**Kick-off: drive for a power recliner**

A furniture brand has its power recliners built under contract, and wants the drive delivered ready to bolt in. We are to design an electric linear actuator that moves footrest and back. The chair's assemblers will adjust nothing. Volume is 200,000 a year.

**Fit in the chair**
- Rear: a 10 mm pin (ISO 2341) through a 6 mm lug.
- Moving end: the chair's links screw to two faces 92 mm apart. Each takes two 6.3 mm thread-forming screws, 36 mm apart, level with the rear pin.
- From the pin to the middle of these screws: 157 mm retracted, then 204 mm of stroke.
- Room at any position: 470 mm long, 190 mm wide, 90 mm high. Mass at most 2.3 kg.
- The links carry the sitter's weight and keep the moving end from rolling.

**Performance**
- Push 1,500 N, pull 1,000 N. Unloaded speed 26 mm/s.
- Hold these loads anywhere in the stroke with the power off.
- Stop by itself at both ends, within 5 mm.
- Duty: two minutes in twenty. Life: 15,000 full cycles.

**Supply and surroundings**
- 24 to 29 V DC, limited to 5 A. The handset reverses the polarity; the chair has no other electronics.
- A two-core lead with a DIN 41529 plug, which survives a 60 N tug.
- Indoors under upholstery, with dust and lint. IP20; no finger may reach moving parts through an opening.
- A rating label with a printed field of 45 x 40 mm, readable from above.

**Means**
We are a mid-sized maker of small drives. We have assembly lines, a toolroom, machining, presswork and plastics moulding, and regular suppliers of castings, forgings, profiles, powder-metal parts, springs, gears, motors, electronics and printed goods.

## Design

Distances along the drive (x) start at the rear pin; heights start at the screw's axis.

## Fitting a long stroke into a short chair

**1. A slider on a fixed rail.** An extending rod needs a closed length greater than its stroke. Here 157 mm must give 204 mm, so a single rod cannot do it. A slider on a rail can, and the overall length never changes.

**2. The motor lies across the rail.** The slider is 64 mm long, so its rear face comes back to x = 125. Bearing, gear and brake occupy x = 26 to 86, or 60 mm. A 78 mm motor in line would need 17 + 78 + 60 = 155 mm. Turned across, it lies beside the gears, with its axis above the screw's, and uses the width that the chair allows.

## Speed and thrust from 5 A

**3. A two-start screw, Tr 14 x 6 P3.** Its lead angle is 8.7°. With a friction of 0.06 and 40 N of rail drag, 1,500 N needs 1,540 x 0.00625 x tan 12.2° = 2.1 Nm, plus about 0.14 Nm for brake and bearings: 2.2 Nm. A single-start screw with 3 mm lead would need half the reduction for the same speed, and about 0.28 Nm from the motor. It would not hold reliably either: its 4.4° exceeds the friction angle of 3.6°.

**4. One worm stage, 13 to 1.** A two-start steel worm drives 26 acetal teeth. At a lead angle of 19° it is about 82% efficient, so the motor gives 2.2 / 13 / 0.82 = 0.21 Nm. A self-locking worm stays below 50% and would ask for at least 0.34 Nm. The bought 24 V motor gives 0.24 Nm at 3,000 rpm and 4 A. Starting at a friction of 0.10 takes about 0.28 Nm and 4.6 A, briefly above the rating but inside the supply's limit.

The wheel's pitch diameter is 34.4 mm and the worm's 7.7 mm, which puts the axes 21 mm apart. The tooth force is 2 x 2.2 / 0.0344 = 130 N. The plastic teeth are 0.4 mm thicker than standard, and the steel thread is thinner to match.

## Holding a drive that runs back

**5. A wrap-spring brake on the screw.** Neither screw nor worm locks. At a friction of 0.06 the load turns the screw back with 1,500 x 0.00625 x tan 5.1° = 0.84 Nm. Seven coils of 1.4 mm wire grip a fixed 20 mm post and multiply their initial grip by e^(0.06 x 44) = 14. A finger on the screw's hub pulls the spring tight in either direction. Driven, the wheel's dogs open the spring before they turn the hub. I estimate 1.7 Nm of holding torque. The brake takes no current, and nothing in it rubs at motor speed.

## Where the thrust goes

**6. Push goes straight to the pin.** It runs from the nut through screw, hub and a 6202 ball bearing to the clevis. The gear box carries none of it. The screw's root is 10.5 mm; over the 311 mm between bearing and nut at full stroke it buckles at π² x 205,000 x 597 / 311² = 12 kN. Half the bearing's static rating is about 1,900 N, which is also the thrust that the supply's 5 A can produce at a friction of 0.08. At 0.06 it is more: the motor gives about 0.24 x 5 / 4 = 0.30 Nm, the wheel 0.30 x 13 x 0.82 = 3.2 Nm, and the screw (3.2 - 0.14) / (0.00625 x tan 12.2°) - 40 = 2,200 N.

**7. Pull goes through the box.** An M6 screw and washer clamp the bearing to the screw's end: 1,000 / 20.1 = 50 MPa. The outer ring then presses on a rib in each box half, and the halves trap the clevis flange.

## A nut inside the rail, links outside

**8. An aluminium extrusion, 30 x 33 mm, open below.** The nut runs inside, and a 4 mm web joins it to the outer slider through a 4.6 mm slot. A closed tube would leave no way out for the web. A slot just under 12 mm would stop the standard test finger only at its full width: its tapered tip, or a child's finger, would meet the turning screw after 12 - 7 = 5 mm, and the moving web could crush it. Into 4.6 mm, with edges rounded to 0.4 mm, the smallest child's test finger, 5.6 mm thick, sinks 3.2 - √(3.2² - 2.7²) = 1.5 mm, less than the 1.6 mm wall. The standard finger's tip, rounded to a radius of 2 mm and tapering at 37°, sinks 2.9 mm. The nut's ends lie 3 mm deep, a margin of less than 0.1 mm, but they are flush with the slider's face. The slider's 0.2 mm of play uses up that margin, so the underside of the nut's ends must be cut back like the web; this isn't in the model yet. The web stops 4 mm inside the slider's ends, so the slider's face meets a finger before the web can. A sample is still to be probed with both fingers. One section also gives the grooves for the switch board and the screw ports. In steel the same section would add about 0.37 kg and take the sum of the pieces from 2.07 to 2.4 kg, over the limit. The slot makes the rail soft in torsion, so I rely on the links to hold the slider level.

**9. Slider and nut are one acetal piece.** The thread is 28 mm long, about nine pitches of 55 mm² each after draft: 1,500 / 510 = 2.9 MPa. The slider has 0.2 to 0.5 mm a side on the rail. The web takes the nut's 2.1 Nm across its thickness, 3.75 mm on average: 2,100 / (56 x 3.75² / 6) = 16 MPa. The thrust acts 12 mm above the web's root and adds 1,500 x 12 / (3.75 x 56² / 6) = 9 MPa at its ends. Together that is 25 MPa, and 37 MPa at the supply's peak of 3.06 Nm and 2,200 N. A foot 11 mm wide spreads this over the nut's underside. The web's root has no fillet in the model and needs one, as a sharp corner raises these stresses. The cycle test must show that the web lasts.

## Ends of travel without a controller

**10. Two limit switches in series, each bridged by a diode.** A cam on the nut opens one, and the diode lets the motor run back the other way. Both switches are soldered in fixed places, so the chair's assemblers have nothing to adjust. The tripped switch also puts the motor on a braking resistor. If a switch fails, the slider meets the box after 15 mm or the end cap after 8.5 mm.

**11. Wires stay clear of the gears.** Supply cores pass above the worm's tower and over a shelf above the brake. The motor leads pass through a 12 x 10 mm slot in the housing floor. The two board plugs are keyed differently, so they cannot be swapped.

## One box for two crossed axes

**12. The box splits on the screw's axis.** Track and gears then lie in one open half. That half includes the motor tube, so one moulding sets both axes. A snap cap covers the motor's end.

## Making 200,000 a year
- Glass-filled nylon mouldings: box halves, clevis, end cap. They need draft, even walls and cored bosses.
- Acetal mouldings: slider, wheel, worm sleeve, retaining plate. The nut thread is turned and the wheel teeth are hobbed afterwards.
- PP mouldings: motor cap, blanking plug. The TPE strain relief is moulded onto the lead.
- Sintered steel: hub, brake post, bearing sleeve. Their steps follow each other along the pressing direction, without undercuts.
- Lead screw: turned from free-cutting steel, with a relief groove before the thread.
- Rail: extruded, sawn to 317 mm, anodised.
- Spring: coiled wire. Label: die-cut PET. Switch board: etched FR4.
- Bought: motor with worm shaft and thermal cut-out, bearing, switches, connectors, lead, screws, washers, and the board's fuse, diodes and other small parts, which are not drawn.

## Assembly
1. Solder the board and slide it into the rail; slide on the slider.
2. Screw retaining plate and brake post to the rail; fit the spring.
3. Turn the screw through the post into the nut.
4. Add hub, wheel, bearing with sleeve, washer and end screw; then end cap and clevis.
5. Fit the motor in the housing with two M4 screws from the gear side.
6. Lower the track so that the wheel rolls into mesh; add the worm sleeve.
7. Plug in both leads; seat strain relief and blanking plug.
8. Close the cover with six screws, snap on the motor cap, test, and apply the label.

For service, six screws open the box. The label bridges the split and must be cut, and the track must come out before the motor.

## Check against the brief

| Target | Verdict |
|---|---|
| 200,000 a year | Moulding, pressing and extrusion suit it; the lathe capacity for long screws and nut threads is to be tested |
| Pin, link faces, 157 + 204 mm | Met: 10.1 mm bore, 7 mm gap for the 6 mm lug; faces 92 mm apart, holes 36 mm apart and level with the pin; switches set for 157 and 361 mm |
| 470 x 190 x 90 mm | Met: 423 x 168.5 x 77.5 mm, from the motor cap's tip to the slider's far face |
| 2.3 kg | Met by estimate: 1.8 kg nominal, 2.07 kg when I add up the pieces; to be weighed |
| Push 1,500 N, pull 1,000 N | Drive torque met by calculation when running; starting, and the plastic parts in the load path, to be tested |
| 26 mm/s | Met on nominal figures: drag takes about 30 rpm off the motor's 3,450, so 3,420 / 13 x 6 / 60 = 26.3 mm/s at 24 V, and more at 29 V; the motor's speed tolerance is still to be agreed with its maker; about 23 at full load |
| Holding without power | To be tested, with greased and worn springs |
| Stop within 5 mm | To be tested; I expect 3 mm |
| Duty | To be tested; the cut-out ends an overlong run |
| 15,000 cycles | To be tested |
| 24 to 29 V, 5 A | 3.5 A when running at full load; the 4.6 A at starting is an estimate, to be tested |
| DIN 41529 plug | Met: the lead is bought with this plug moulded on |
| 60 N tug | To be tested |
| IP20, fingers | Not met yet: through the rail's 4.6 mm slot neither the standard test finger nor a child's reaches screw or web, but the standard finger sinks 2.9 mm and can touch the nut's ends at 3 - 0.2 = 2.8 mm; these must be cut back and a sample probed, see point 8 |
| Dust and lint | Not shown: the rail is open below and the screw greased; the cycle test must include lint and show whether the nut needs wipers |
| Label field | Met: label 54 x 49 mm; its front edge bends about 1 mm over the box's rounding |

The weakest point is the worm mesh. The wheel has no throat, so its flanks start with point contact and must bed in. That keeps hobbing and assembly simple, but life at full load needs a cycle test. The teeth's root stress must be worked out before that, also for the 2 x 3.2 / 0.0344 = 186 N of a stall at 5 A. The bearing also has no reserve at the supply's peak thrust: at low friction this exceeds half the static rating by about a sixth. It must give way to one with a static rating of at least 2 x 2,200 = 4,400 N, with seats to suit. A sample must still turn smoothly after repeated stalls at 5 A.

design.py (build123d, millimetres) builds the pieces and their assembly, and ends with product, the parts list, where each made piece names the folder of its shop programs. Its other words: bodies: what moves as one, the first standing still; joins: how the copies of a body hold; joints: a tree, each at 0 in the pose drawn; holds_by: the pair that keeps a setting, or hand, or load; flexible: thin and springy; couples: gears, screws, belts and cables; followers: pushed along until they touch; cables: drawn only; order: each copy with the way it comes from, and how far; show: about six seconds of the product at work; stands: false if it is held, hung or bolted down; mounted: what a wall, door or bench holds; part_of: the larger machine; carries: the load of its use; yearly: how many are made in a year; spec: the ratings, loads, sizes and flows of such a product; lead: screwed in along its way; aside: pushed off its place meanwhile; drives: what moves each axis; tools: tool points with their payload. Part 1 of 2:

FILE: design.py
"""Track actuator for a power recliner: 24 V motor, worm stage, lead screw, and a slider on a fixed rail."""

import functools
import math

from build123d import *


# x runs along the rail from the clevis pin. Heights are taken from the lead screw's axis.
AXIS_HEIGHT = 23
RETRACTED, STROKE, SLIDER_X = 157, 204, 168
THRUST, PULL, FREE_SPEED = 1500, 1000, 26
DRAFT, RIB_DRAFT, LEAD_IN, ROOT_FILLET = 0.75, 0.5, 0.6, 0.6
FIT, PLAY, SLIDE_PLAY, END_FLOAT = 0.1, 0.15, 0.2, 0.25  # a side in seats, in bushes and on the rail; and lengthwise

# Gear box
BOX_LEFT, BOX_RIGHT, BOX_TOP, BOX_BOTTOM = 17, 110, 54, -AXIS_HEIGHT
CHAMFER_X, CHAMFER_Z, BOX_CORNER, BOX_EDGE = 16, 19, 5, 3
HOUSING_DEPTH, COVER_DEPTH = 39, 35
WALL, RIB, CRADLE_RIBS, RAIL_RIB = 3, 2.4, (-5, 5), 4.5
TONGUE_W, TONGUE_H = 1.4, 2
TONGUES = [(40, 88, BOX_TOP - WALL), (43, 69, BOX_BOTTOM + WALL - TONGUE_W)]
CRUSH, CRUSH_W = 0.04, 1.2  # the crush ribs stand so far into the rail
HOLDER_AT, HOLDER_D, HOLDER_H = (65, 44), 14, 7
HOLDER_GAP, HOLDER_BEAD_D, FINGER_W, FINGER_H = 3.6, 3, 3.4, 7
LOW_SCREW_Z = BOX_BOTTOM + 4.7
MIDDLE_SCREW_X, FRONT_SCREW_X, CORNER_SCREW, REAR_SCREW = 77, 97.5, (21.8, BOX_BOTTOM + 4), (26.5, 22.3)
COVER_SCREWS = [CORNER_SCREW, (MIDDLE_SCREW_X, LOW_SCREW_Z), (FRONT_SCREW_X, LOW_SCREW_Z), REAR_SCREW, (FRONT_SCREW_X, 31), HOLDER_AT]
COVER_SCREW_D, COVER_SCREW_L, SCREW_SEAT = 3.9, 45, 31.6
BOSS_D, PILOT_D, CLEAR_D, WELL_D = 8, 3.3, 4.3, 8.6
PORT_TILT = math.degrees(math.atan2(CHAMFER_Z, CHAMFER_X))
PORT_Z = BOX_TOP - CHAMFER_Z / 2
CABLE_PORT = Location((BOX_LEFT + CHAMFER_X / 2, 0, PORT_Z), (0, -PORT_TILT, 0))
SPARE_PORT = Location((BOX_RIGHT - CHAMFER_X / 2, 0, PORT_Z), (0, PORT_TILT, 0))
CABLE_D, RELIEF_FACE_D, BLANK_HEAD_D, BLANK_HEAD_H = 4.5, 8.5, 15, 4
RELIEF_SUNK, RELIEF_NECK_D, RELIEF_SQUEEZE, RELIEF_L, BLANK_NECK_D = 0.8, 6.6, 0.25, 9, 10
LABEL_X, LABEL_L, LABEL_W, LABEL_T, LABEL_CORNER = 66, 54, 49, 0.2, 3

# Motor, its tube and its cap
MOTOR_X, MOTOR_Z = 48, 21
TUBE_D, TUBE_END, TUBE_BLEND = 68, 77, 3
CAP_LIP_D, CAP_LIP_L, CAP_D, CAP_SHOULDER, CAP_L = 67, 5, 65, 26.5, 45.5
CAP_CONE_D, CAP_TIP_D, CAP_CROWN, CAP_CORNER = 50, 21, 1.5, 6
CAP_WALL, TUBE_BORE, PRY_W, PRY_H = 2, 60, 7, 1
SNAP_ROOT_D, SNAP_BARB, SNAP_W, SNAP_L, SNAP_LEDGE, SNAP_FLANK, SNAP_PRELOAD = 62.4, 0.65, 24, 4, 1.7, 55, 0.06
CAN_D, CAN_WALL, CAN_L, CAN_CONE_D, MOTOR_L = 58, 2.5, 62, 47, 78
MOTOR_PILOT_D, MOTOR_PCD, MOTOR_CLOCK, MOTOR_SCREW_D, MOTOR_SCREW_L = 14, 40, 30, 4, 12
MOTOR_WASHER_BORE, MOTOR_WASHER_D, MOTOR_WASHER_T = 4.3, 9, 0.8
CAN_BORE = CAN_D / 2 - CAN_WALL
MOTOR_HOLES = [(way * MOTOR_PCD / 2 * math.cos(math.radians(MOTOR_CLOCK)), way * MOTOR_PCD / 2 * math.sin(math.radians(MOTOR_CLOCK))) for way in (1, -1)]
SHAFT_D, LEAD_HOLE_D, LEAD_SLOT_R, LEAD_SLOT_W, LEAD_SLOT_H, LEAD_SLOT_TAPER = 8, 5, 19, 12, 10, 10
SHIELD_T, SHIELD_BACK, BRUSH_PLATE_T, BRUSH_Z, BRUSH_L, BRUSH_W = 4, -9, 1.5, -13, 11, 5
MOTOR_BEARING_D, MOTOR_BEARING_SPLIT, MOTOR_BEARING_W, MOTOR_BUSH_D = 22, 12.5, 7, 15  # bearing 608
SHIELD_LIP_W, SHIELD_LIP_T, SHAFT_BEAD_D, SHAFT_BEAD_L = 1, 0.7, 9, 0.7
MOTOR_BEARING_Z = SHIELD_BACK + SHIELD_LIP_T
MAGNET_ARC, WINDING_HEAD, COMMUTATOR_L = 140, 5, 8
STACK_D, STACK_Z, STACK_L, SLOTS, COMMUTATOR_D = 43, -59.5, 37, 12, 20
CUT_OUT_L, CUT_OUT_W, CUT_OUT_T = 20, 7, 4

# Worm stage: two starts on 26 teeth, both right hand. The plastic teeth are thickened at the cost of the steel thread.
MODULE, WORM_STARTS, WHEEL_TEETH, HELIX, PRESSURE, THICKENING, BACKLASH = 1.25, 2, 26, 19, 20, 0.4, 0.25
WORM_PD = WORM_STARTS * MODULE / math.sin(math.radians(HELIX))
WHEEL_PD = WHEEL_TEETH * MODULE / math.cos(math.radians(HELIX))
WORM_PITCH = math.pi * MODULE / math.cos(math.radians(HELIX))
END_PRESSURE = math.degrees(math.atan(math.tan(math.radians(PRESSURE)) / math.cos(math.radians(HELIX))))
WORM_D, WORM_ROOT_D, WHEEL_D = WORM_PD + 2 * MODULE, WORM_PD - 2.5 * MODULE, WHEEL_PD + 2 * MODULE
WORM_GROOVE = WORM_PITCH / 2 + THICKENING + BACKLASH - 2.5 * MODULE * math.tan(math.radians(END_PRESSURE))
WORM_L, WORM_JOURNAL_D, WORM_TIP = 22, 4.5, 28.5
WHEEL_W, WHEEL_WALL, WHEEL_PLAY = 9, 2.5, 0.15
SLEEVE_D, SLEEVE_BORE, SLEEVE_FROM, SLEEVE_DISC, SLEEVE_TO = 14.2, 10.8, -22, 15, 31
SLEEVE_BUSH_D, SLEEVE_RIB, SLEEVE_KEY_W, SLEEVE_KEY_TO, TOWER_D, TOWER_TOP = 8.6, 1.6, 2.2, 17.4, 19, 16

# Lead screw Tr 14 x 6 P3 to ISO 2904, with its hub and a ball bearing 6202 on a sleeve
SCREW_D, SCREW_PITCH, SCREW_LEAD, FLANK_ANGLE = 14, 3, 6, 30
SCREW_ROOT_D, SCREW_NECK_D, SCREW_GROOVE = 10.5, 10.4, 0.96
NUT_BORE, NUT_ROOT_D, NUT_GROOVE = 11, 14.5, 1.2
BEARING_BORE, BEARING_D, BEARING_W, BEARING_SPLIT, BEARING_X = 15, 35, 11, 21.4, 26
BEARING_END = BEARING_X + BEARING_W
SHOULDER_D, SEAT_GRIP, SCREW_REAR = 29, 0.01, BEARING_X + 0.3
HUB_BORE, HUB_FLAT, HUB_PLAY, HUB_SHOULDER_D, HUB_D, HUB_STEP = 11, 4.5, 0.025, 19.5, 26, 43.5
RELIEF_X, THREAD_X, THREAD_END, SCREW_END, END_JOURNAL_D = 103, 112, 382, 401.5, 8
END_SCREW_D, END_SCREW_L, END_TAP_L, END_DRILL_L = 6, 16, 16, 19
WASHER_BORE, WASHER_D, WASHER_T = 6.4, 20, 2
THREAD_CHAMFER, DRILL_POINT = 1.5, 31

# Wrap-spring brake. The arcs are in degrees to each side of the hub's finger.
LOBE_X, LOBE_T, FINGER_BORE, DOG_D, DOG_END = MOTOR_X + WHEEL_W / 2 + 0.2, 3, 24, 30.8, 69.8
HUB_END = LOBE_X + LOBE_T
HUB_RECESS, HUB_RECESS_D, HUB_RECESS_TAPER = 1, 20.6, 10
HUB_SEAT = HUB_END - HUB_RECESS
FINGER_ARC, TANG_ARC, LOBE_ARC, DOG_ARC = 17, 23, 29, 55
POST_D, POST_BORE, POST_X, POST_STOP_X, POST_FLATS = 20, 14.2, HUB_END + 0.3, DOG_END - 1.2, 20.2
POST_FLANGE_T, POST_EAR_D, POST_PILOT_D, POST_PILOT_L = 3, 8, 17.4, 2
SPRING_WIRE, SPRING_COILS, SPRING_PITCH, SPRING_PRELOAD, SPRING_X = 1.4, 7, 1.5, 90, POST_X + 1
TANG_R, TANG_BEND, TANG_L = 2.8, 75, 2.8
SPRING_R, SPRING_ARC = (POST_D + SPRING_WIRE) / 2, 360 * SPRING_COILS + 2 * TANG_ARC

# Clevis, for a 10 mm pin to ISO 2341
CLEVIS_TIP, CLEVIS_W, CLEVIS_H, CLEVIS_CORNER, CLEVIS_GAP, PIN_BORE = -14, 25, 30, 13, 7, 10.1
FORK_ROOT, FLANGE_W, FLANGE_T, EAR_WALL, EAR_RIM, PAD_H = 16, 38, 4, 2.8, 3.5, 20
FLANGE_X = BOX_LEFT + WALL

# Rail and what it holds
RAIL_W, RAIL_BOTTOM, RAIL_TOP, RAIL_CORNER = 30, -12, 21, 1.5
RAIL_X, RAIL_END, RAIL_WALL, RAIL_SLOT = 86, 403, 1.6, 4.6  # the slot keeps a child's finger out
RAIL_SCREWS, RAIL_SCREW_D, RAIL_SCREW_L, RAIL_PORT_D = [(-11, -8), (11, -8)], 3.5, 19, 2.8
PLATE_T, PLATE_W, PLATE_TOP, COLLAR_L, COLLAR_T, WINDOW_Z = 3, 40, 26.5, 6, 2.4, 10
PLATE_BOTTOM = BOX_BOTTOM + WALL + 0.4
END_CAP_X, END_CAP_L, END_CAP_RIM, END_CAP_CORNER = 401.5, 7.5, 2.7, 3
END_CAP_T, END_BUSH_D, END_BUSH_L = 3, 12.5, 7
END_CAP_RIB, END_CAP_RIBS = 2, (0, 11)

# Slider
SLIDER_L, SLIDER_W, BAND_W, BAND_TOP = 64, 92, 36, 24
BAYS, FIN_T, END_FIN_T, FIN_PITCH, FIN_ROOT_TOP, FIN_TIP_TOP, FIN_BOTTOM = 5, 3, 3.5, 12, 21, 15, -18
WING_TOP, WING_BOTTOM, VENT_AT, VENT_D = 11.5, -15, (22, 21), 2.6
WING_WALL, FIXING_D, FIXING_BOSS_D, FIXING_L, FIXING_SPAN = 2.2, 5, 12.6, 27.5, 3 * FIN_PITCH
NUT_D, NUT_THREAD_L, NUT_CLEAR_D, WEB_T, WEB_BACK, FOOT_W, FOOT_Z = 18.6, 28, 14.7, 4, 4, 11, -10
NUT_STEP, NUT_START = NUT_THREAD_L - SLIDER_L / 2, -SLIDER_L / 2 - SCREW_LEAD - SCREW_PITCH / 2
CAM_FACE, CAM_T, CAM_TOP, CAM_DWELL, CAM_RAMP, CAM_RISE = -3.4, 4, 15.1, 10, 6.5, 3

# Switch board; it hangs in the rail with its parts downward
BOARD_W, BOARD_T, BOARD_CORNER, BOARD_Z, BOARD_X = 26.4, 1.2, 1, 17.5, RAIL_X + 0.3
BOARD_L = RAIL_END - RAIL_X - 2 * (BOARD_X - RAIL_X)
SWITCH_L, SWITCH_W, SWITCH_T, SWITCH_MID, SWITCH_Y = 19.8, 10.2, 6.4, 2.75, 2.2
SWITCH_PINS, SWITCH_HOLE_D = [(SWITCH_MID + x, -12) for x in (-8.05, 0.75, 8.05)], 1.2
PLUNGER_OUT, PLUNGER_W, PLUNGER_H, PLUNGER_TRAVEL = 3.4, 2.4, 2.9, 3.2
TRIP = CAM_DWELL  # from the middle of the cam to a plunger when the slider has come to rest
SWITCHES = [(RETRACTED - TRIP - BOARD_X, SWITCH_Y), (RETRACTED + STROKE + TRIP - BOARD_X, SWITCH_Y)]
SOCKETS, SOCKET_L, SOCKET_W, SOCKET_H = [(0, -5.4), (0, 5.4)], 9.9, 9.6, 4.4
SOCKET_PITCH, SOCKET_PIN_X, SOCKET_HOLE_D, PLUG_W, PLUG_L, WIRE_D = 3, 8.9, 1, 6.9, 7, 1.6
SOCKET_PINS = [(SOCKET_PIN_X, -SOCKET_PITCH / 2), (SOCKET_PIN_X, SOCKET_PITCH / 2)]
CATCH_X, PLUNGER_IN, PLUG_KEY, SUPPLY_CODE, MOTOR_CODE = 4, 2.4, 1.8, 1, -1
PIN_L = BOARD_T + 0.7  # all pins are cropped to this before they are soldered, and so stay 1 mm or more under the rail's roof

DIN_L, DIN_COLLAR_D, DIN_BODY_D, DIN_TAIL_D, DIN_GROOVES = 30, 15, 12, 9, (2.5, 5.5)
DIN_BLADE_W, DIN_BLADE_L, DIN_PIN_D, DIN_PIN_L, DIN_PITCH, DIN_SUNK = 4.5, 9, 1.5, 8, 5, 8
DIN_ANCHOR, DIN_ANCHOR_L = 1, 2  # the contacts' feet inside the moulding
DIN_AT, DIN_LEAN, DIN_SWING = (-43, 3), 32, 160
LEAD_SAG = [((8, 0, 72.5), (-1, 0, -0.1)), ((-22, -0.5, 59), (-1, 0, -0.9))]

ALONG_X, TO_FRONT = Plane.YZ, Plane.XZ
TO_BACK = Plane((0, 0, 0), x_dir=(1, 0, 0), z_dir=(0, 1, 0))
STANDING = (Align.CENTER, Align.CENTER, Align.MIN)
HANGING = (Align.CENTER, Align.CENTER, Align.MAX)


def slope(length, angle=RIB_DRAFT):
    return length * math.tan(math.radians(angle))


def rect(u0, u1, v0, v1, corner=0):
    with BuildSketch() as sketch:
        with Locations(((u0 + u1) / 2, (v0 + v1) / 2)):
            Rectangle(abs(u1 - u0), abs(v1 - v0))
        if corner:
            fillet(sketch.vertices(), corner)
    return sketch.sketch


def disc(d, at=(0, 0)):
    with BuildSketch() as sketch:
        with Locations(at):
            Circle(d / 2)
    return sketch.sketch


def sector(bore, d, start, end):
    """A part of a ring between two angles."""
    with BuildSketch() as sketch:
        Circle(d / 2)
        Circle(bore / 2, mode=Mode.SUBTRACT)
        rays = [(2 * d * math.cos(math.radians(angle)), 2 * d * math.sin(math.radians(angle))) for angle in (start, end)]
        Polygon((0, 0), *rays, align=None, mode=Mode.INTERSECT)
    return sketch.sketch


def outline(*points):
    """A closed outline through (u, v); (u, v, r) rounds that corner."""
    with BuildSketch() as sketch:
        add(Face(Wire.make_polygon([p[:2] for p in points])))
        for u, v, r in (p for p in points if len(p) == 3):
            fillet(sketch.vertices().sort_by_distance((u, v, 0))[0], r)
    return sketch.sketch


def drafted(profile, wide, narrow, plane=Plane.XY, angle=RIB_DRAFT, mode=Mode.ADD):
    """Extrudes a profile along the plane's normal from the level wide to the level narrow, with draft."""
    with BuildPart() as feature:
        extrude(profile, amount=abs(narrow - wide), dir=(0, 0, 1), taper=angle)
        if narrow < wide:
            mirror(about=Plane.XY, mode=Mode.REPLACE)
    add(feature.part.moved(plane.location * Pos(0, 0, wide)), mode=mode)


def straight(profile, start, end, plane=Plane.XY, mode=Mode.ADD):
    drafted(profile, start, end, plane, 0, mode)


def turned(*points, at=Location(), mode=Mode.ADD):
    """Revolves an outline of (radius, z) about z."""
    with BuildPart() as feature:
        revolve(outline(*points).moved(Plane.XZ.location), Axis.Z)
    add(feature.part.moved(at), mode=mode)


def groove_turn(root_r, open_r, root_width, angle, lead):
    """One right-hand turn of a trapezoidal groove that starts on +x at z = 0."""
    flare = abs(open_r - root_r) * math.tan(math.radians(angle / 2))
    half = root_width / 2
    section = outline((root_r, -half), (open_r, -half - flare), (open_r, half + flare), (root_r, half))
    return Solid.sweep(section.moved(Plane.XZ.location).face(), Edge.make_helix(lead, lead, root_r), is_frenet=True)


MOTOR_AT = (MOTOR_X, MOTOR_Z)
MOTOR_SCREWS = [(MOTOR_X + x, MOTOR_Z - y) for x, y in MOTOR_HOLES]
LEAD_SLOT = (MOTOR_X, MOTOR_Z + LEAD_SLOT_R)


def rail_outline(grow=0):
    return rect(-RAIL_W / 2 - grow, RAIL_W / 2 + grow, RAIL_BOTTOM - grow, RAIL_TOP + grow, RAIL_CORNER + grow)


# ---- Gear box. side is 1 for the housing, which lies toward -y, and -1 for the cover.


def box_outline(inset=0):
    with BuildSketch() as profile:
        corners = [(BOX_LEFT, BOX_BOTTOM), (BOX_RIGHT, BOX_BOTTOM), (BOX_RIGHT, BOX_TOP - CHAMFER_Z),
                   (BOX_RIGHT - CHAMFER_X, BOX_TOP), (BOX_LEFT + CHAMFER_X, BOX_TOP), (BOX_LEFT, BOX_TOP - CHAMFER_Z)]
        Polygon(*corners, align=None)
        if inset:
            offset(amount=-inset, kind=Kind.INTERSECTION)
        fillet(profile.vertices(), BOX_CORNER - inset)
    return profile.sketch


def box_body(side, depth, inset=0):
    with BuildPart() as body:
        drafted(box_outline(inset), 0, side * (depth - inset), TO_FRONT, DRAFT)
        if inset < BOX_EDGE:
            fillet(body.faces().sort_by(Axis.Y)[0 if side > 0 else -1].edges(), BOX_EDGE - inset)
    return body.part


def tube_profile(d, low, high):
    with BuildSketch() as profile:
        add(disc(d, MOTOR_AT))
        add(rect(0, BOX_RIGHT, low, high), mode=Mode.INTERSECT)
    return profile.sketch


def tube_blend():
    """The fillet between the motor tube and the gear box's face; it runs out toward the edges."""
    r, out = TUBE_D / 2 - slope(HOUSING_DEPTH, DRAFT) - 0.1, TUBE_BLEND + 0.5
    with BuildPart() as blend:
        turned((r - 1, -1), (r + out, -1), (r + out, -0.1), (r, -0.1, TUBE_BLEND), (r, out), (r - 1, out),
               at=Pos(MOTOR_X, -HOUSING_DEPTH, MOTOR_Z) * TO_FRONT.location)
        drafted(box_outline(BOX_EDGE), HOUSING_DEPTH - 1, HOUSING_DEPTH + out, TO_FRONT, 25, Mode.INTERSECT)
    return blend.part


def well_profile(at, d):
    """The well for a screw's head; the lower ones are open to the underside, and the one in the corner to the rear too."""
    with BuildSketch() as profile:
        add(disc(d, at))
        if at[1] <= LOW_SCREW_Z:
            add(rect(at[0] - d / 2, at[0] + d / 2, BOX_BOTTOM - WALL, at[1]))
        if at == CORNER_SCREW:
            add(rect(BOX_LEFT - WALL, at[0], BOX_BOTTOM - WALL, at[1] + d / 2))
    return profile.sketch


def box_room(side, depth):
    """The hollow of one half, less the ribs and bosses that stand on its floor."""
    root = slope(depth)
    left, low = BOX_LEFT + 1, BOX_BOTTOM + 1
    cheek, plate_back, collar_end = BEARING_D / 2, RAIL_X - PLATE_T - PLAY - root, RAIL_X + COLLAR_L + PLAY + root
    middle, shelf = BEARING_X + BEARING_W / 2, DOG_D / 2 + 2.3
    ribs = [(BEARING_END - 0.1, BEARING_END + END_FLOAT + WALL, low, cheek + RIB, 0),  # takes the pull of the bearing
            (left - 2, BEARING_END + 1, cheek, cheek + RIB, 0),
            *[(left, BEARING_END + 1, z - RIB / 2, z + RIB / 2, 0) for z in CRADLE_RIBS],  # cradle of clevis and bearing
            (middle - RIB / 2, middle + RIB / 2, low, 3 - cheek, 0),  # under the bearing
            (MOTOR_X + SLEEVE_D / 2 + 1.5, DOG_END - 1.5, shelf, shelf + RIB, 0),  # keeps the wires off the brake
            (plate_back - RIB, plate_back, low, PLATE_TOP + RIB, RAIL_W / 2 + 1),  # behind the retaining plate
            (collar_end, collar_end + RIB, low, PLATE_TOP + RIB, 0),  # second seat of the rail
            (plate_back - RIB, collar_end + 1, PLATE_TOP + PLAY + root, PLATE_TOP + PLAY + root + RIB, 0),
            (plate_back - 1, BOX_RIGHT - 1, RAIL_RIB - RIB / 2, RAIL_RIB + RIB / 2, RAIL_W / 2),
            (HOLDER_AT[0] - RIB / 2, HOLDER_AT[0] + RIB / 2, HOLDER_AT[1], BOX_TOP - 1, TONGUE_H + 1)]
    with BuildPart() as room:
        add(box_body(side, depth, WALL))
        if side > 0:
            drafted(tube_profile(TUBE_BORE, cheek + 1, MOTOR_Z + 12), 0, depth - WALL, TO_FRONT, DRAFT)
        for x0, x1, z0, z1, top in ribs:
            grow = slope(depth - top)
            drafted(rect(x0 - grow, x1 + grow, z0 - grow, z1 + grow), side * depth, side * top, TO_FRONT, mode=Mode.SUBTRACT)
        for at in COVER_SCREWS:
            drafted(disc(BOSS_D + 2 * root, at), side * depth, 0, TO_FRONT, mode=Mode.SUBTRACT)
        top = TOWER_TOP if side > 0 else SLEEVE_DISC
        drafted(disc(TOWER_D + root, MOTOR_AT), side * depth, side * top, TO_FRONT, mode=Mode.SUBTRACT)
        floor = room.faces().filter_by(Plane.XZ).group_by(Axis.Y)[0 if side > 0 else -1]
        fillet(floor.edges(), ROOT_FILLET)
        for at in COVER_SCREWS if side < 0 else []:  # pads behind the screws' wells
            drafted(well_profile(at, WELL_D + 4.4), 1 - SCREW_SEAT - WALL / 2, WALL - SCREW_SEAT, TO_FRONT, 15, Mode.SUBTRACT)
    return room.part


def side_openings(side):
    """The openings for the clevis and for the strain relief."""
    half, face, neck = CLEVIS_H / 2 + FIT, RELIEF_FACE_D / 2, RELIEF_NECK_D / 2
    with BuildPart() as openings:
        drafted(rect(BOX_LEFT - 5, FLANGE_X + 1, -half, half), 0, side * (CLEVIS_W / 2 + FIT), TO_FRONT, DRAFT)
        turned((0, 2), (face, 2), (face, -RELIEF_SUNK), (neck, -RELIEF_SUNK), (neck, -WALL - 1), (0, -WALL - 1), at=CABLE_PORT)
    return openings.part


def bored(at, d, mouth, end, side):
    """A cored hole between two depths of one half, d across at its mouth, with draft and a lead-in."""
    r, length, plane = d / 2, end - mouth, TO_FRONT if side > 0 else TO_BACK
    turned((0, 0), (r + LEAD_IN, 0), (r, LEAD_IN), (r - slope(length - LEAD_IN), length), (0, length),
           at=Pos(at[0], -side * mouth, at[1]) * plane.location, mode=Mode.SUBTRACT)


def crush_ribs(side):
    """Narrow ribs above, below and beside the rail in both of its seats; the cover screws close the halves on them."""
    flank, ramp = RAIL_W / 2, 2
    for x in (RAIL_X + COLLAR_L + 0.4 + RIB / 2, BOX_RIGHT - WALL / 2):
        start, end = x - CRUSH_W / 2, x + CRUSH_W / 2
        for face, way in ((RAIL_TOP, 1), (RAIL_BOTTOM, -1)):
            rib = [(0.5, PLAY + 0.05), (0.5 + ramp, -CRUSH), (flank + 0.5, -CRUSH), (flank + 0.5, 1), (0.5, 1)]
            straight(outline(*[(-side * y, face + way * z) for y, z in rib]), start, end, ALONG_X)
        straight(rect(-side * (flank - CRUSH), -side * (flank + 1), RAIL_BOTTOM - 0.5, RAIL_TOP + 0.5), start, end, ALONG_X)


def box_seats(side):
    """Cuts the seats that both halves share."""
    cut = dict(mode=Mode.SUBTRACT)
    half = CLEVIS_H / 2 + FIT
    add(side_openings(side), **cut)
    drafted(rect(FLANGE_X, BEARING_X + 0.5, -half, half), 0, side * (FLANGE_W / 2 + FIT), TO_FRONT, DRAFT, **cut)
    straight(disc(BEARING_D), BEARING_X - 0.2, BEARING_END + END_FLOAT, ALONG_X, **cut)
    straight(disc(SHOULDER_D), BEARING_END, BEARING_END + WALL + 1, ALONG_X, **cut)
    drafted(rect(RAIL_X, BOX_RIGHT + 2, RAIL_BOTTOM - PLAY, RAIL_TOP + PLAY), 0, side * (RAIL_W / 2 + FIT), TO_FRONT, **cut)
    rim, gap = COLLAR_T + 2 * PLAY, 2 * PLAY
    drafted(rect(RAIL_X - 1, RAIL_X + COLLAR_L + gap, RAIL_BOTTOM - rim, RAIL_TOP + rim), 0, side * (RAIL_W / 2 + rim), TO_FRONT, **cut)
    drafted(rect(RAIL_X - PLATE_T - gap, RAIL_X + gap, 0, PLATE_TOP), 0, side * (PLATE_W / 2 + PLAY), TO_FRONT, **cut)
    straight(disc(BLANK_NECK_D), -WALL - 1, 1, Plane(SPARE_PORT), **cut)
    key = SLEEVE_KEY_W / 2 + 0.2
    notch = rect(MOTOR_X - key, MOTOR_X + key, MOTOR_Z, MOTOR_Z + TOWER_D / 2 + 1)
    drafted(notch, side * (SLEEVE_DISC - 1), side * ((-SLEEVE_FROM if side > 0 else SLEEVE_KEY_TO) + 0.1), TO_FRONT, **cut)
    crush_ribs(side)


def snap_flank(radius):
    """How far from the tube's end the barbs' back flank lies at that radius."""
    return SNAP_LEDGE - slope(SNAP_ROOT_D / 2 + SNAP_BARB - radius, 90 - SNAP_FLANK)


def snap_spigot():
    """The tube's spigot with two opposite barbs, over which the cap's rim goes oval."""
    root, barb = SNAP_ROOT_D / 2, SNAP_ROOT_D / 2 + SNAP_BARB
    with BuildPart() as spigot:
        turned((0, snap_flank(root)), (root, snap_flank(root)), (barb, SNAP_LEDGE), (barb, SNAP_LEDGE + 0.5), (root - 0.2, SNAP_L), (0, SNAP_L))
        straight(rect(-TUBE_D, TUBE_D, -SNAP_W / 2, SNAP_W / 2), 0, SNAP_L, mode=Mode.INTERSECT)
        turned((0, 0), (root, 0), (root, SNAP_LEDGE + 0.5), (root - 0.2, SNAP_L), (0, SNAP_L))
    return spigot.part


def lead_slot():
    """It passes the motor's plug, and takes the key on the motor's face."""
    x, z = LEAD_SLOT
    with BuildPart() as slot:
        drafted(rect(x - LEAD_SLOT_W / 2, x + LEAD_SLOT_W / 2, z - LEAD_SLOT_H / 2, z + LEAD_SLOT_H / 2, 2),
                HOUSING_DEPTH, HOUSING_DEPTH - WALL, TO_FRONT, LEAD_SLOT_TAPER)
    return slot.part


@functools.cache
def housing_skin():
    """The outside of the gear housing with its motor tube."""
    with BuildPart() as skin:
        add(box_body(1, HOUSING_DEPTH))
        drafted(tube_profile(TUBE_D, BOX_BOTTOM, BOX_TOP), 0, TUBE_END, TO_FRONT, DRAFT)
        add(tube_blend())
        add(snap_spigot().moved(Pos(MOTOR_X, -TUBE_END, MOTOR_Z) * TO_FRONT.location))
        drafted(disc(TUBE_BORE, MOTOR_AT), TUBE_END + SNAP_L, HOUSING_DEPTH, TO_FRONT, mode=Mode.SUBTRACT)
        add(lead_slot(), mode=Mode.SUBTRACT)
    return skin.part


def make_gear_housing():
    floor = HOUSING_DEPTH - WALL
    with BuildPart() as housing:
        add(housing_skin())
        add(box_room(1, HOUSING_DEPTH), mode=Mode.SUBTRACT)
        box_seats(1)
        bored(MOTOR_AT, SLEEVE_D + 0.25, TOWER_TOP, HOUSING_DEPTH, 1)
        for at in COVER_SCREWS:
            bored(at, PILOT_D, 0, floor - 1, 1)
        for at in MOTOR_SCREWS:
            straight(disc(MOTOR_SCREW_D + 0.5, at), floor, HOUSING_DEPTH, TO_FRONT, Mode.SUBTRACT)
        for x0, x1, z in TONGUES:
            drafted(rect(x0, x1, z, z + TONGUE_W), 0, -TONGUE_H, TO_FRONT, 4)
    return housing.part


@functools.cache
def cover_skin():
    """The outside of the cover with its screw wells and the cable holder."""
    x, z = HOLDER_AT
    foot, top, finger = 2 - COVER_DEPTH, -COVER_DEPTH - HOLDER_H, x + HOLDER_D / 2 + HOLDER_GAP
    with BuildPart() as skin:
        add(box_body(-1, COVER_DEPTH))
        drafted(disc(HOLDER_D + 0.2, HOLDER_AT), foot, top, TO_FRONT, DRAFT)
        drafted(rect(finger, finger + FINGER_W, z - FINGER_H / 2, z + FINGER_H / 2, 1), foot, top + 0.3, TO_FRONT, DRAFT)
        fillet([e for e in skin.edges() if e.center().Y > -top - 0.5], 0.6)
        drafted(disc(HOLDER_BEAD_D, (x + HOLDER_D / 2, z)), foot, top + 1.5, TO_FRONT, DRAFT)
        for at in COVER_SCREWS:
            drafted(well_profile(at, WELL_D + 0.2), top - 1, -SCREW_SEAT, TO_FRONT, mode=Mode.SUBTRACT)
    return skin.part


def make_housing_cover():
    with BuildPart() as cover:
        add(cover_skin())
        add(box_room(-1, COVER_DEPTH), mode=Mode.SUBTRACT)
        box_seats(-1)
        bored(MOTOR_AT, SLEEVE_D + 0.2, SLEEVE_DISC, COVER_DEPTH - WALL, -1)
        for at in COVER_SCREWS:
            drafted(disc(CLEAR_D + 2 * slope(SCREW_SEAT), at), 0, -SCREW_SEAT, TO_FRONT, mode=Mode.SUBTRACT)
        for x0, x1, z in TONGUES:
            low, high = (z - 0.5, z + TONGUE_W + PLAY) if z > 0 else (z - PLAY, z + TONGUE_W + 0.5)
            drafted(rect(x0 - PLAY, x1 + PLAY, low, high), 0, -TONGUE_H - 0.3, TO_FRONT, 4, Mode.SUBTRACT)
    return cover.part


def cap_outside():
    lip, body, knee = CAP_LIP_D / 2, CAP_D / 2, CAP_L - CAP_CROWN
    return [(lip, 0), (lip - 0.1, CAP_LIP_L), (body, CAP_LIP_L + 0.8), (body - 0.3, CAP_SHOULDER, CAP_CORNER),
            (CAP_CONE_D / 2, CAP_SHOULDER, 1), (CAP_TIP_D / 2, knee, 3), (0, CAP_L)]


def make_motor_cap():
    """The barbs' back flanks draw its rim against the tube; a screwdriver in the notch on the underside levers it off."""
    bead, groove, inside = SNAP_ROOT_D / 2 + PLAY, SNAP_ROOT_D / 2 + SNAP_BARB + 0.05, CAP_D / 2 - CAP_WALL
    with BuildPart() as cap:
        turned(*cap_outside(), (0, CAP_L - CAP_WALL), (CAP_TIP_D / 2 - 1, CAP_L - CAP_CROWN - CAP_WALL, 1),
               (CAP_CONE_D / 2 - 1, CAP_SHOULDER - CAP_WALL, 1), (inside - 0.3, CAP_SHOULDER - CAP_WALL, CAP_CORNER - CAP_WALL),
               (inside, SNAP_L + 0.2), (groove, SNAP_L + 0.2), *[(r, snap_flank(r) + SNAP_PRELOAD) for r in (groove, bead)],
               (bead, 0.9), (groove, 0))
        drafted(rect(-PRY_W / 2, PRY_W / 2, -CAP_LIP_D, 0), 0, PRY_H, angle=5, mode=Mode.SUBTRACT)
    return cap.part


def eye_outline(inset=0):
    half, corner = CLEVIS_H / 2 - inset, CLEVIS_CORNER - inset
    return outline((BEARING_X, -half), (BEARING_X, half), (CLEVIS_TIP + inset, half, corner), (CLEVIS_TIP + inset, -half, corner))


def clevis_skin():
    half, face = CLEVIS_H / 2, FLANGE_X + FLANGE_T
    with BuildPart() as skin:
        drafted(eye_outline(), 0, CLEVIS_W / 2, TO_FRONT, DRAFT)
        fillet([e for e in skin.faces().sort_by(Axis.Y)[0].edges() if e.center().X < FLANGE_X], 1.5)
        drafted(rect(FLANGE_X, BEARING_X, -half, half), 0, FLANGE_W / 2, TO_FRONT, DRAFT)
        straight(rect(-FLANGE_W, FLANGE_W, -CLEVIS_H, CLEVIS_H), face, BEARING_X + 1, ALONG_X, Mode.SUBTRACT)
        mirror(about=Plane.XZ)
        with BuildSketch() as pads:  # they bear on the outer ring
            Rectangle(BEARING_D, PAD_H)
            Circle(BEARING_D / 2 - 0.3, mode=Mode.INTERSECT)
        straight(pads.sketch, face, BEARING_X, ALONG_X)
    return skin.part


def fork_gap():
    half = CLEVIS_GAP / 2 + slope(FORK_ROOT - CLEVIS_TIP + 1)
    with BuildPart() as gap:
        drafted(rect(-half, half, -CLEVIS_H, CLEVIS_H), CLEVIS_TIP - 1, FORK_ROOT, ALONG_X)
        fillet(gap.faces().sort_by(Axis.X)[-1].edges().filter_by(lambda e: e.length > CLEVIS_H), 1.5)
    return gap.part


def flange_recess():
    """Room for the bearing's inner ring, the washer and the end screw, and the cores that even out the walls of the ears."""
    inner, outer, high = CLEVIS_GAP / 2 + EAR_WALL, CLEVIS_W / 2 - EAR_WALL, CLEVIS_H / 2 - EAR_RIM
    with BuildPart() as recess:
        for side in (-1, 1):
            drafted(rect(side * inner, side * outer, -high, high, 1.2), FLANGE_X + FLANGE_T, CLEVIS_TIP, ALONG_X)
        straight(eye_outline(EAR_RIM - 0.1), -CLEVIS_W, CLEVIS_W, TO_FRONT, Mode.INTERSECT)
        drafted(rect(-outer, outer, -high, high, 1.2), FLANGE_X + FLANGE_T, FORK_ROOT + WALL + 0.5, ALONG_X)
        drafted(disc(SHOULDER_D), BEARING_X, FLANGE_X + FLANGE_T, ALONG_X, 3)
        drafted(disc(WASHER_D + 1.5), FLANGE_X + FLANGE_T, BEARING_X - WASHER_T - 0.8, ALONG_X, 3)
    return recess.part


def make_clevis():
    with BuildPart() as clevis:
        add(clevis_skin())
        add([fork_gap(), flange_recess()], mode=Mode.SUBTRACT)
        straight(disc(PIN_BORE), -CLEVIS_W, CLEVIS_W, TO_FRONT, Mode.SUBTRACT)
        chamfer([e for e in clevis.edges().filter_by(GeomType.CIRCLE)
                 if abs(e.radius - PIN_BORE / 2) < 0.01 and abs(e.center().Y) > CLEVIS_W / 2 - 0.1], 0.8)
    return clevis.part


def make_strain_relief():
    """It is moulded onto the lead and fuses with the jacket; its collar takes a pull to the wall of the gear box."""
    face, neck, collar, bore = RELIEF_FACE_D / 2 - 0.05, RELIEF_NECK_D / 2 + RELIEF_SQUEEZE, RELIEF_FACE_D / 2 + 1, CABLE_D / 2
    with BuildPart() as relief:
        turned((bore, 0), (face, 0, 0.4), (face, -RELIEF_SUNK), (neck, -RELIEF_SUNK), (neck, -WALL - 0.1), (collar, -WALL - 0.1),
               (collar, -WALL - 2.5, 0.5), (neck + 0.4, -WALL - 2.5), (neck, -RELIEF_L), (bore, -RELIEF_L))
    return relief.part


def blanking_plug_core():
    with BuildPart() as core:
        drafted(disc(BLANK_NECK_D - 3.6), -WALL - 2, BLANK_HEAD_H - 2, angle=1)
    return core.part


def make_blanking_plug():
    head, neck, flange = BLANK_HEAD_D / 2, BLANK_NECK_D / 2 - FIT, BLANK_NECK_D / 2 + 1.5
    with BuildPart() as plug:
        turned((0, BLANK_HEAD_H), (head - 0.1, BLANK_HEAD_H - 0.2, 1.2), (head, 0.08), (neck, 0), (neck, -WALL - END_FLOAT),
               (flange, -WALL - END_FLOAT - 0.05), (flange, -WALL - 2, 0.5), (0, -WALL - 2))
        add(blanking_plug_core(), mode=Mode.SUBTRACT)
    return plug.part


def make_label():
    with BuildPart() as label:
        extrude(rect(-LABEL_L / 2, LABEL_L / 2, -LABEL_W / 2, LABEL_W / 2, LABEL_CORNER), amount=LABEL_T)
    return label.part


# ---- Worm stage. Each piece has its axis along z, and the middle of the mesh at z = 0.


def make_worm():
    """The motor's shaft, with the worm rolled on it, and a bead on each side of the ball bearing's inner ring."""
    shaft, tip, journal, end, rear = SHAFT_D / 2, WORM_D / 2, WORM_JOURNAL_D / 2, WORM_L / 2, CAN_WALL + 0.5 - MOTOR_L - HOUSING_DEPTH
    reach = math.ceil(end / WORM_PITCH)
    groove = groove_turn(WORM_ROOT_D / 2, tip + 0.2, WORM_GROOVE, 2 * END_PRESSURE, WORM_STARTS * WORM_PITCH)
    with BuildPart() as worm:
        turned((0, -end), (shaft - 0.2, -end), (tip, THREAD_CHAMFER - end), (tip, end - THREAD_CHAMFER), (shaft - 0.2, end), (0, end), at=Rot(0, 0, 90))
        with Locations(*[(0, 0, k * WORM_PITCH) for k in range(-reach - WORM_STARTS + 1, reach)]):
            add(groove, mode=Mode.SUBTRACT)
        turned((0, rear), (shaft, rear), (shaft, -end), (0, -end))
        with Locations((0, 0, MOTOR_BEARING_Z - HOUSING_DEPTH)), Locations((0, 0, -SHAFT_BEAD_L), (0, 0, MOTOR_BEARING_W)):
            Cylinder(SHAFT_BEAD_D / 2, SHAFT_BEAD_L, align=STANDING)
        turned((0, end), (journal, end), (journal, WORM_TIP - 1), (journal - 0.5, WORM_TIP), (0, WORM_TIP))
    return worm.part


def wheel_bore():
    """The wheel is free on the hub's two journals."""
    rear, step, face = BEARING_END - MOTOR_X, HUB_STEP - MOTOR_X - 0.3, WHEEL_W / 2
    small, large = HUB_SHOULDER_D / 2 + WHEEL_PLAY, HUB_D / 2 + WHEEL_PLAY
    with BuildPart() as bore:
        turned((0, rear), (small, rear), (small + slope(step - rear, DRAFT), step - 0.5), (small + 0.5, step), (large, step),
               (large + slope(face - step, DRAFT), face), (0, face))
    return bore.part


def wheel_blank():
    """Its two dogs reach over the brake spring: either way round, one of them opens the spring by a tang, and then both drive the hub's lobes."""
    rear, tip, face, nose = BEARING_END + 0.2 - MOTOR_X, WHEEL_D / 2, WHEEL_W / 2, BEARING_SPLIT / 2
    hub, web, back = HUB_SHOULDER_D / 2 + WHEEL_WALL, DOG_D / 2, -face - WHEEL_WALL
    with BuildPart() as blank:
        turned((0, rear), (nose, rear), (hub - 0.1, rear + 1), (hub, back, 0.6), (web - 0.1, back, 0.6), (web, -face), (tip, -face), (tip, face), (0, face))
        for middle in (90, 270):
            drafted(sector(HUB_D + 0.6, DOG_D, middle - 90 + DOG_ARC, middle + 90 - DOG_ARC), face, DOG_END - MOTOR_X, angle=DRAFT)
        chamfer(blank.faces().group_by(Axis.Z)[-1].edges(), 0.3)
        add(wheel_bore(), mode=Mode.SUBTRACT)
    return blank.part


def tooth_gap():
    """One involute gap in the wheel's end face, about +x."""
    across = math.radians(END_PRESSURE)
    base, root = WHEEL_PD / 2 * math.cos(across), WHEEL_PD / 2 - 1.25 * MODULE
    half = math.pi / WHEEL_TEETH / 2 - THICKENING / WHEEL_PD - (math.tan(across) - across)
    flank = []
    for k in range(6):
        r = base + (WHEEL_D / 2 + 0.2 - base) * (k / 5) ** 1.5
        roll = math.acos(base / r)
        angle = half + math.tan(roll) - roll
        flank.append((r * math.cos(angle), r * math.sin(angle)))
    foot, (x, y) = (root * math.cos(half), root * math.sin(half)), flank[-1]
    with BuildSketch() as gap:
        with BuildLine():
            Spline(*flank)
            Line(foot, flank[0])
            mirror(about=Plane.XZ)
            Line(foot, (foot[0], -foot[1]))
            Line((x, y), (x, -y))
        make_face()
    return gap.face()


def make_worm_wheel():
    length = WHEEL_W + 1
    twist = math.degrees(slope(length, HELIX) / (WHEEL_PD / 2))
    start = tooth_gap().moved(Location((0, 0, -length / 2), (0, 0, (360 / WHEEL_TEETH - twist) / 2)))
    gap = Solid.extrude_linear_with_rotation(start, (0, 0, -length / 2), (0, 0, length), twist)
    with BuildPart() as wheel:
        add(wheel_blank())
        with PolarLocations(0, WHEEL_TEETH):
            add(gap, mode=Mode.SUBTRACT)
    return wheel.part


def hood_room():
    """The room for the worm, and the blind bush for its journal, which keeps its grease."""
    r, bore, floor = SLEEVE_BORE / 2, WORM_JOURNAL_D / 2 + 0.05, SLEEVE_TO - 1.5
    with BuildPart() as room:
        turned((0, SLEEVE_FROM), (r + slope(SLEEVE_DISC - SLEEVE_FROM), SLEEVE_FROM), (r, SLEEVE_DISC), (bore + 0.8, SLEEVE_DISC),
               (bore + slope(floor - SLEEVE_DISC), SLEEVE_DISC + 0.8), (bore, floor), (0, floor))
    return room.part


def make_worm_sleeve():
    """A hood over the worm, open toward the wheel (+y), with the journal's bush on four ribs at its end."""
    r, bush, key, rib, back = SLEEVE_D / 2, SLEEVE_BUSH_D / 2, SLEEVE_KEY_W / 2, SLEEVE_RIB / 2, SLEEVE_DISC + 3
    with BuildPart() as sleeve:
        turned((0, back), (r, back), (r - 0.1, SLEEVE_TO - 4), (bush, SLEEVE_TO - 1), (0, SLEEVE_TO - 1))
        with BuildSketch() as cross:
            Rectangle(SLEEVE_D + 1, 2 * rib)
            Rectangle(2 * rib, SLEEVE_D + 1)
        straight(cross.sketch, back, SLEEVE_TO, mode=Mode.INTERSECT)
        turned((0, SLEEVE_FROM), (r - 0.6, SLEEVE_FROM), (r, SLEEVE_FROM + 0.6), (r, back), (bush, back, 0.5), (bush, SLEEVE_TO, 0.8), (0, SLEEVE_TO))
        straight(outline((-key, -r + 1), (-key + 0.05, -TOWER_D / 2), (key - 0.05, -TOWER_D / 2), (key, -r + 1)), SLEEVE_FROM, SLEEVE_KEY_TO)
        edge = MOTOR_Z - WHEEL_D / 2 - 1
        straight(outline((-r, r), (-r, edge), (-r + 1.2, edge), (0, -edge), (r - 1.2, edge), (r, edge), (r, r)), SLEEVE_FROM, SLEEVE_DISC, mode=Mode.SUBTRACT)
        add(hood_room(), mode=Mode.SUBTRACT)
    return sleeve.part


# ---- Hub and brake. Their z is the distance from the clevis pin, but the spring's starts at its first coil.


def hub_bore():
    with BuildSketch() as profile:
        Circle(HUB_BORE / 2)
        add(rect(HUB_FLAT, HUB_BORE, -HUB_BORE, HUB_BORE), mode=Mode.SUBTRACT)
    return profile.sketch


def hub_finger():
    return sector(FINGER_BORE, DOG_D, -FINGER_ARC, FINGER_ARC)


def hub_plan():
    with BuildSketch() as profile:
        Circle(HUB_D / 2)
        for middle in (0, 180):
            add(sector(HUB_D - 1, DOG_D, middle - LOBE_ARC, middle + LOBE_ARC))
    return profile.sketch


def make_spindle_hub():
    """The bearing's shoulder, the wheel's journal, two lobes, and the finger between the spring's tangs.
    The recess clears the brake post when a pull draws the screw forward; the rim round it keeps the spring on the post."""
    shoulder, journal = HUB_SHOULDER_D / 2, HUB_D / 2
    with BuildPart() as hub:
        turned((0, BEARING_END), (shoulder, BEARING_END), (shoulder, HUB_STEP), (journal - 0.6, HUB_STEP), (journal - 0.2, HUB_STEP + 0.4),
               (journal, HUB_STEP + 0.4), (journal, LOBE_X), (0, LOBE_X))
        straight(hub_plan(), LOBE_X, HUB_END)
        straight(hub_finger(), HUB_END, DOG_END)
        drafted(disc(HUB_RECESS_D), HUB_END, HUB_SEAT, angle=HUB_RECESS_TAPER, mode=Mode.SUBTRACT)
        straight(hub_bore(), BEARING_END, HUB_END, mode=Mode.SUBTRACT)
    return hub.part


def make_bearing_sleeve(d=BEARING_BORE + SEAT_GRIP):
    """It fills the bearing's bore, and is shorter than the ring, which the end screw clamps."""
    r = d / 2
    with BuildPart() as sleeve:
        turned((0, SCREW_REAR), (r, SCREW_REAR), (r, BEARING_END - 0.6), (r - 0.2, BEARING_END - 0.6), (r - 0.5, BEARING_END - 0.2), (0, BEARING_END - 0.2))
        straight(hub_bore(), BEARING_X, BEARING_END, mode=Mode.SUBTRACT)
    return sleeve.part


def post_stops():
    """The hexagon against whose corners the spring is pushed."""
    with BuildSketch() as profile:
        RegularPolygon(POST_FLATS / 2, 6, major_radius=False)
    return profile.sketch


def post_flange():
    with BuildSketch() as profile:
        add(post_stops())
        (y, z), half = RAIL_SCREWS[1], POST_EAR_D / 2
        add(outline((-y - half, z - half, half - 0.1), (y + half, z - half, half - 0.1), (y + half, 0, 2), (-y - half, 0, 2)))
    return profile.sketch


def post_body():
    r, pilot, back = POST_D / 2, POST_PILOT_D / 2, RAIL_X - PLATE_T
    with BuildPart() as body:
        turned((0, POST_X), (r - 0.8, POST_X), (r - 0.2, POST_X + 0.7), (r, POST_X + 0.7), (r, back), (pilot, back), (pilot, back + POST_PILOT_L), (0, back + POST_PILOT_L))
        straight(post_stops(), POST_STOP_X, back)
        straight(post_flange(), back - POST_FLANGE_T, back)
    return body.part


def make_brake_post():
    """The spring grips its outside; its oil-filled bore is the lead screw's front bush."""
    with BuildPart() as post:
        add(post_body())
        straight(disc(POST_BORE), POST_X, RAIL_X, mode=Mode.SUBTRACT)
        for at in RAIL_SCREWS:
            straight(disc(RAIL_SCREW_D + 0.4, at), POST_STOP_X, RAIL_X, mode=Mode.SUBTRACT)
    return post.part


def spring_tang(start, way):
    """The wire's way from an end of the coils outward: a bend and a straight leg."""
    out, bend = Vector(start.X, start.Y, 0).normalized(), math.radians(TANG_BEND)
    end = start + way * (TANG_R * math.sin(bend)) + out * (TANG_R * (1 - math.cos(bend)))
    return [Edge.make_tangent_arc(start, way, end), Edge.make_line(end, end + (way * math.cos(bend) + out * math.sin(bend)) * TANG_L)]


def make_brake_spring():
    """Wound smaller than the post. Pushed from the finger's side a tang pulls it tight; pushed from a dog's side it opens it."""
    coils = Edge.make_helix(SPRING_PITCH, SPRING_PITCH * SPRING_ARC / 360, SPRING_R).moved(Rot(0, 0, -TANG_ARC))
    first, last = spring_tang(coils @ 0, -(coils % 0)), spring_tang(coils @ 1, coils % 1)
    with BuildPart() as spring:
        for path in (Wire(coils), Wire(first), Wire(last)):
            with BuildSketch(Plane(path @ 0, z_dir=path % 0)):
                Circle(SPRING_WIRE / 2)
            sweep(path=path, is_frenet=len(path.edges()) == 1)
    return spring.part


# ---- Lead screw. Its z is the distance from the clevis pin.


def screw_outlines():
    """The hub's end up to the thread, and the journal at the free end."""
    seat, shank, neck, journal = HUB_BORE / 2 - HUB_PLAY, SCREW_D / 2, SCREW_NECK_D / 2, END_JOURNAL_D / 2
    return ([(seat - 0.6, SCREW_REAR), (seat, SCREW_REAR + 1), (seat, HUB_SEAT), (shank - 0.3, HUB_SEAT), (shank, HUB_SEAT + 0.3),
             (shank, RELIEF_X - 0.5), (shank - 0.5, RELIEF_X), (neck, RELIEF_X), (neck, THREAD_X)],
            [(journal, THREAD_END), (journal, SCREW_END - 0.8), (journal - 0.8, SCREW_END)])


def threaded_length():
    """The thread is cut on a short length, which is then repeated; a groove's middle lies on +x at every whole pitch."""
    step = 6 * SCREW_PITCH
    groove = groove_turn(SCREW_ROOT_D / 2, SCREW_D / 2 + 0.2, SCREW_GROOVE, FLANK_ANGLE, SCREW_LEAD)
    lengths = []
    for first, last in ((THREAD_CHAMFER, 0), (0, 0), (0, THREAD_CHAMFER)):
        r = SCREW_D / 2
        with BuildPart() as length:
            turned((0, 0), *([(r - first, 0)] if first else []), (r, first), (r, step - last), *([(r - last, step)] if last else []), (0, step), at=Rot(0, 0, 90))
            with Locations(*[(0, 0, z) for z in range(-SCREW_LEAD, step + 1, SCREW_PITCH)]):
                add(groove, mode=Mode.SUBTRACT)
        lengths.append(length.solid())
    first, *rest = [lengths[(z > THREAD_X) + (z + step == THREAD_END)].moved(Pos(0, 0, z)) for z in range(THREAD_X, THREAD_END, step)]
    return first.fuse(*rest, glue=True)

def make_lead_screw():
    (shank, tip), tap, drill = screw_outlines(), END_SCREW_D / 2, END_SCREW_D / 2 - 0.5
    tapped, drilled = SCREW_REAR + END_TAP_L, SCREW_REAR + END_DRILL_L
    with BuildPart() as screw:
        turned((tap, SCREW_REAR), *shank, (0, THREAD_X), (0, drilled + slope(drill, DRILL_POINT)), (drill, drilled), (drill, tapped), (tap, tapped))
        straight(rect(-SCREW_D, SCREW_D, HUB_FLAT - HUB_PLAY, SCREW_D), SCREW_REAR, HUB_SEAT, mode=Mode.SUBTRACT)
        with BuildPart(mode=Mode.PRIVATE) as journal:
            turned((0, THREAD_END), *tip, (0, SCREW_END))
        add([threaded_length(), journal.part], clean=False)
    return screw.part


# ---- Rail group. x runs along the rail, and the lead screw's axis is the x axis.


def rail_section():
    inner, roof, floor = RAIL_W / 2 - RAIL_WALL, RAIL_TOP - RAIL_WALL, RAIL_BOTTOM + RAIL_WALL
    slot, ledge, (y, z) = RAIL_SLOT / 2, BOARD_W / 2 - 1.7, RAIL_SCREWS[1]
    high, low, port = BOARD_Z + 0.2, BOARD_Z - BOARD_T - 0.2, RAIL_PORT_D / 2 + 1.3
    half = [(slot, RAIL_BOTTOM, 0.4), (RAIL_W / 2, RAIL_BOTTOM, RAIL_CORNER), (RAIL_W / 2, RAIL_TOP, RAIL_CORNER)]
    inside = [(ledge, roof, 0.4), (ledge, high, 0.4), (inner, high), (inner, low), (ledge, low, 0.4), (ledge, low - 1.4, 0.4), (inner, low - 1.4, 0.4),
              (inner, z + port, 0.4), (y - port, z + port, port), (y - port, floor, 0.4), (slot, floor, 0.4)]
    other = lambda points: [(-p[0], *p[1:]) for p in reversed(points)]
    with BuildSketch() as section:
        add(outline(*half, *other(half), *other(inside), *inside))
        for at, angle in zip(RAIL_SCREWS, (60, 120)):  # open screw ports
            with Locations(Location(at, angle)):
                Circle(RAIL_PORT_D / 2, mode=Mode.SUBTRACT)
                Rectangle(port + 1, RAIL_PORT_D / 2, align=(Align.MIN, Align.CENTER), mode=Mode.SUBTRACT)
    return section.sketch


def make_rail():
    with BuildPart() as rail:
        straight(rail_section(), 0, RAIL_END - RAIL_X, ALONG_X)
    return rail.part


def rail_screw_holes(wall):
    for at in RAIL_SCREWS:
        straight(disc(RAIL_SCREW_D + 0.4, at), 0, wall, ALONG_X, Mode.SUBTRACT)


def make_retaining_plate():
    with BuildPart() as plate:
        drafted(rect(-PLATE_W / 2, PLATE_W / 2, PLATE_BOTTOM, PLATE_TOP, 3), 0, -PLATE_T, ALONG_X)
        drafted(rail_outline(COLLAR_T), 0, COLLAR_L, ALONG_X)
        drafted(rail_outline(0.1 + slope(COLLAR_L)), COLLAR_L, 0, ALONG_X, mode=Mode.SUBTRACT)
        chamfer(plate.faces().sort_by(Axis.X)[-1].inner_wires()[0].edges(), 0.5)
        straight(disc(POST_PILOT_D + FIT), 0, -PLATE_T, ALONG_X, Mode.SUBTRACT)
        chamfer(plate.faces().sort_by(Axis.X)[0].inner_wires()[0].edges(), 0.4)
        window = SOCKETS[1][1] + SOCKET_W / 2
        drafted(rect(-window, window, WINDOW_Z, BOARD_Z, 1), 0, -PLATE_T, ALONG_X, 1, Mode.SUBTRACT)
        rail_screw_holes(-PLATE_T)
    return plate.part


def make_end_cap():
    skirt = END_CAP_X - RAIL_END
    end, half = skirt + END_CAP_L, RAIL_W / 2
    face = rect(-half - END_CAP_RIM, half + END_CAP_RIM, RAIL_BOTTOM - END_CAP_RIM, RAIL_TOP + END_CAP_RIM, END_CAP_CORNER)
    with BuildPart() as cap:
        drafted(face, skirt, end, ALONG_X, 1)
        fillet(cap.faces().sort_by(Axis.X)[-1].edges(), 1.2)
        drafted(rail_outline(0.15), skirt, 0, ALONG_X, 1, Mode.SUBTRACT)
        rib = END_CAP_RIB / 2
        for low, high in zip([RAIL_BOTTOM, *(z + rib for z in END_CAP_RIBS)], [*(z - rib for z in END_CAP_RIBS), RAIL_TOP]):
            for side in (-1, 1):  # ribbed end face
                drafted(rect(side * rib, side * half, low, high, 1.5), end, END_CAP_T, ALONG_X, 1, Mode.SUBTRACT)
        fillet(cap.faces().filter_by(Plane.YZ).filter_by_position(Axis.X, END_CAP_T - 0.1, END_CAP_T + 0.1).edges(), ROOT_FILLET)
        bush, bore = END_BUSH_D / 2, END_JOURNAL_D / 2 + PLAY
        turned((bore, 1), (bush + 1, 1), (bush + 1, 0), (bush, 0, ROOT_FILLET), (bush - 0.2, -END_BUSH_L), (bore + 0.7, -END_BUSH_L),
               (bore + slope(END_BUSH_L), LEAD_IN - END_BUSH_L), at=ALONG_X.location)
        rail_screw_holes(END_CAP_T)
    return cap.part


def slider_block():
    """The outside of band and wings, before the bays between the ribs are sunk."""
    band, tip = BAND_W / 2, SLIDER_W / 2
    half = [(tip, FIN_BOTTOM), (tip, FIN_TIP_TOP), (band, FIN_ROOT_TOP), (band - 0.05, BAND_TOP, 1.5)]
    with BuildPart() as block:
        straight(outline(*half, *[(-p[0], *p[1:]) for p in reversed(half)]), -SLIDER_L / 2, SLIDER_L / 2, ALONG_X)
    return block.part


def slider_bays():
    edge = SLIDER_L / 2 - END_FIN_T
    middles, half = [(k - (BAYS - 1) / 2) * FIN_PITCH for k in range(BAYS)], (FIN_PITCH - FIN_T) / 2
    return [(max(x - half, -edge), min(x + half, edge)) for x in middles]
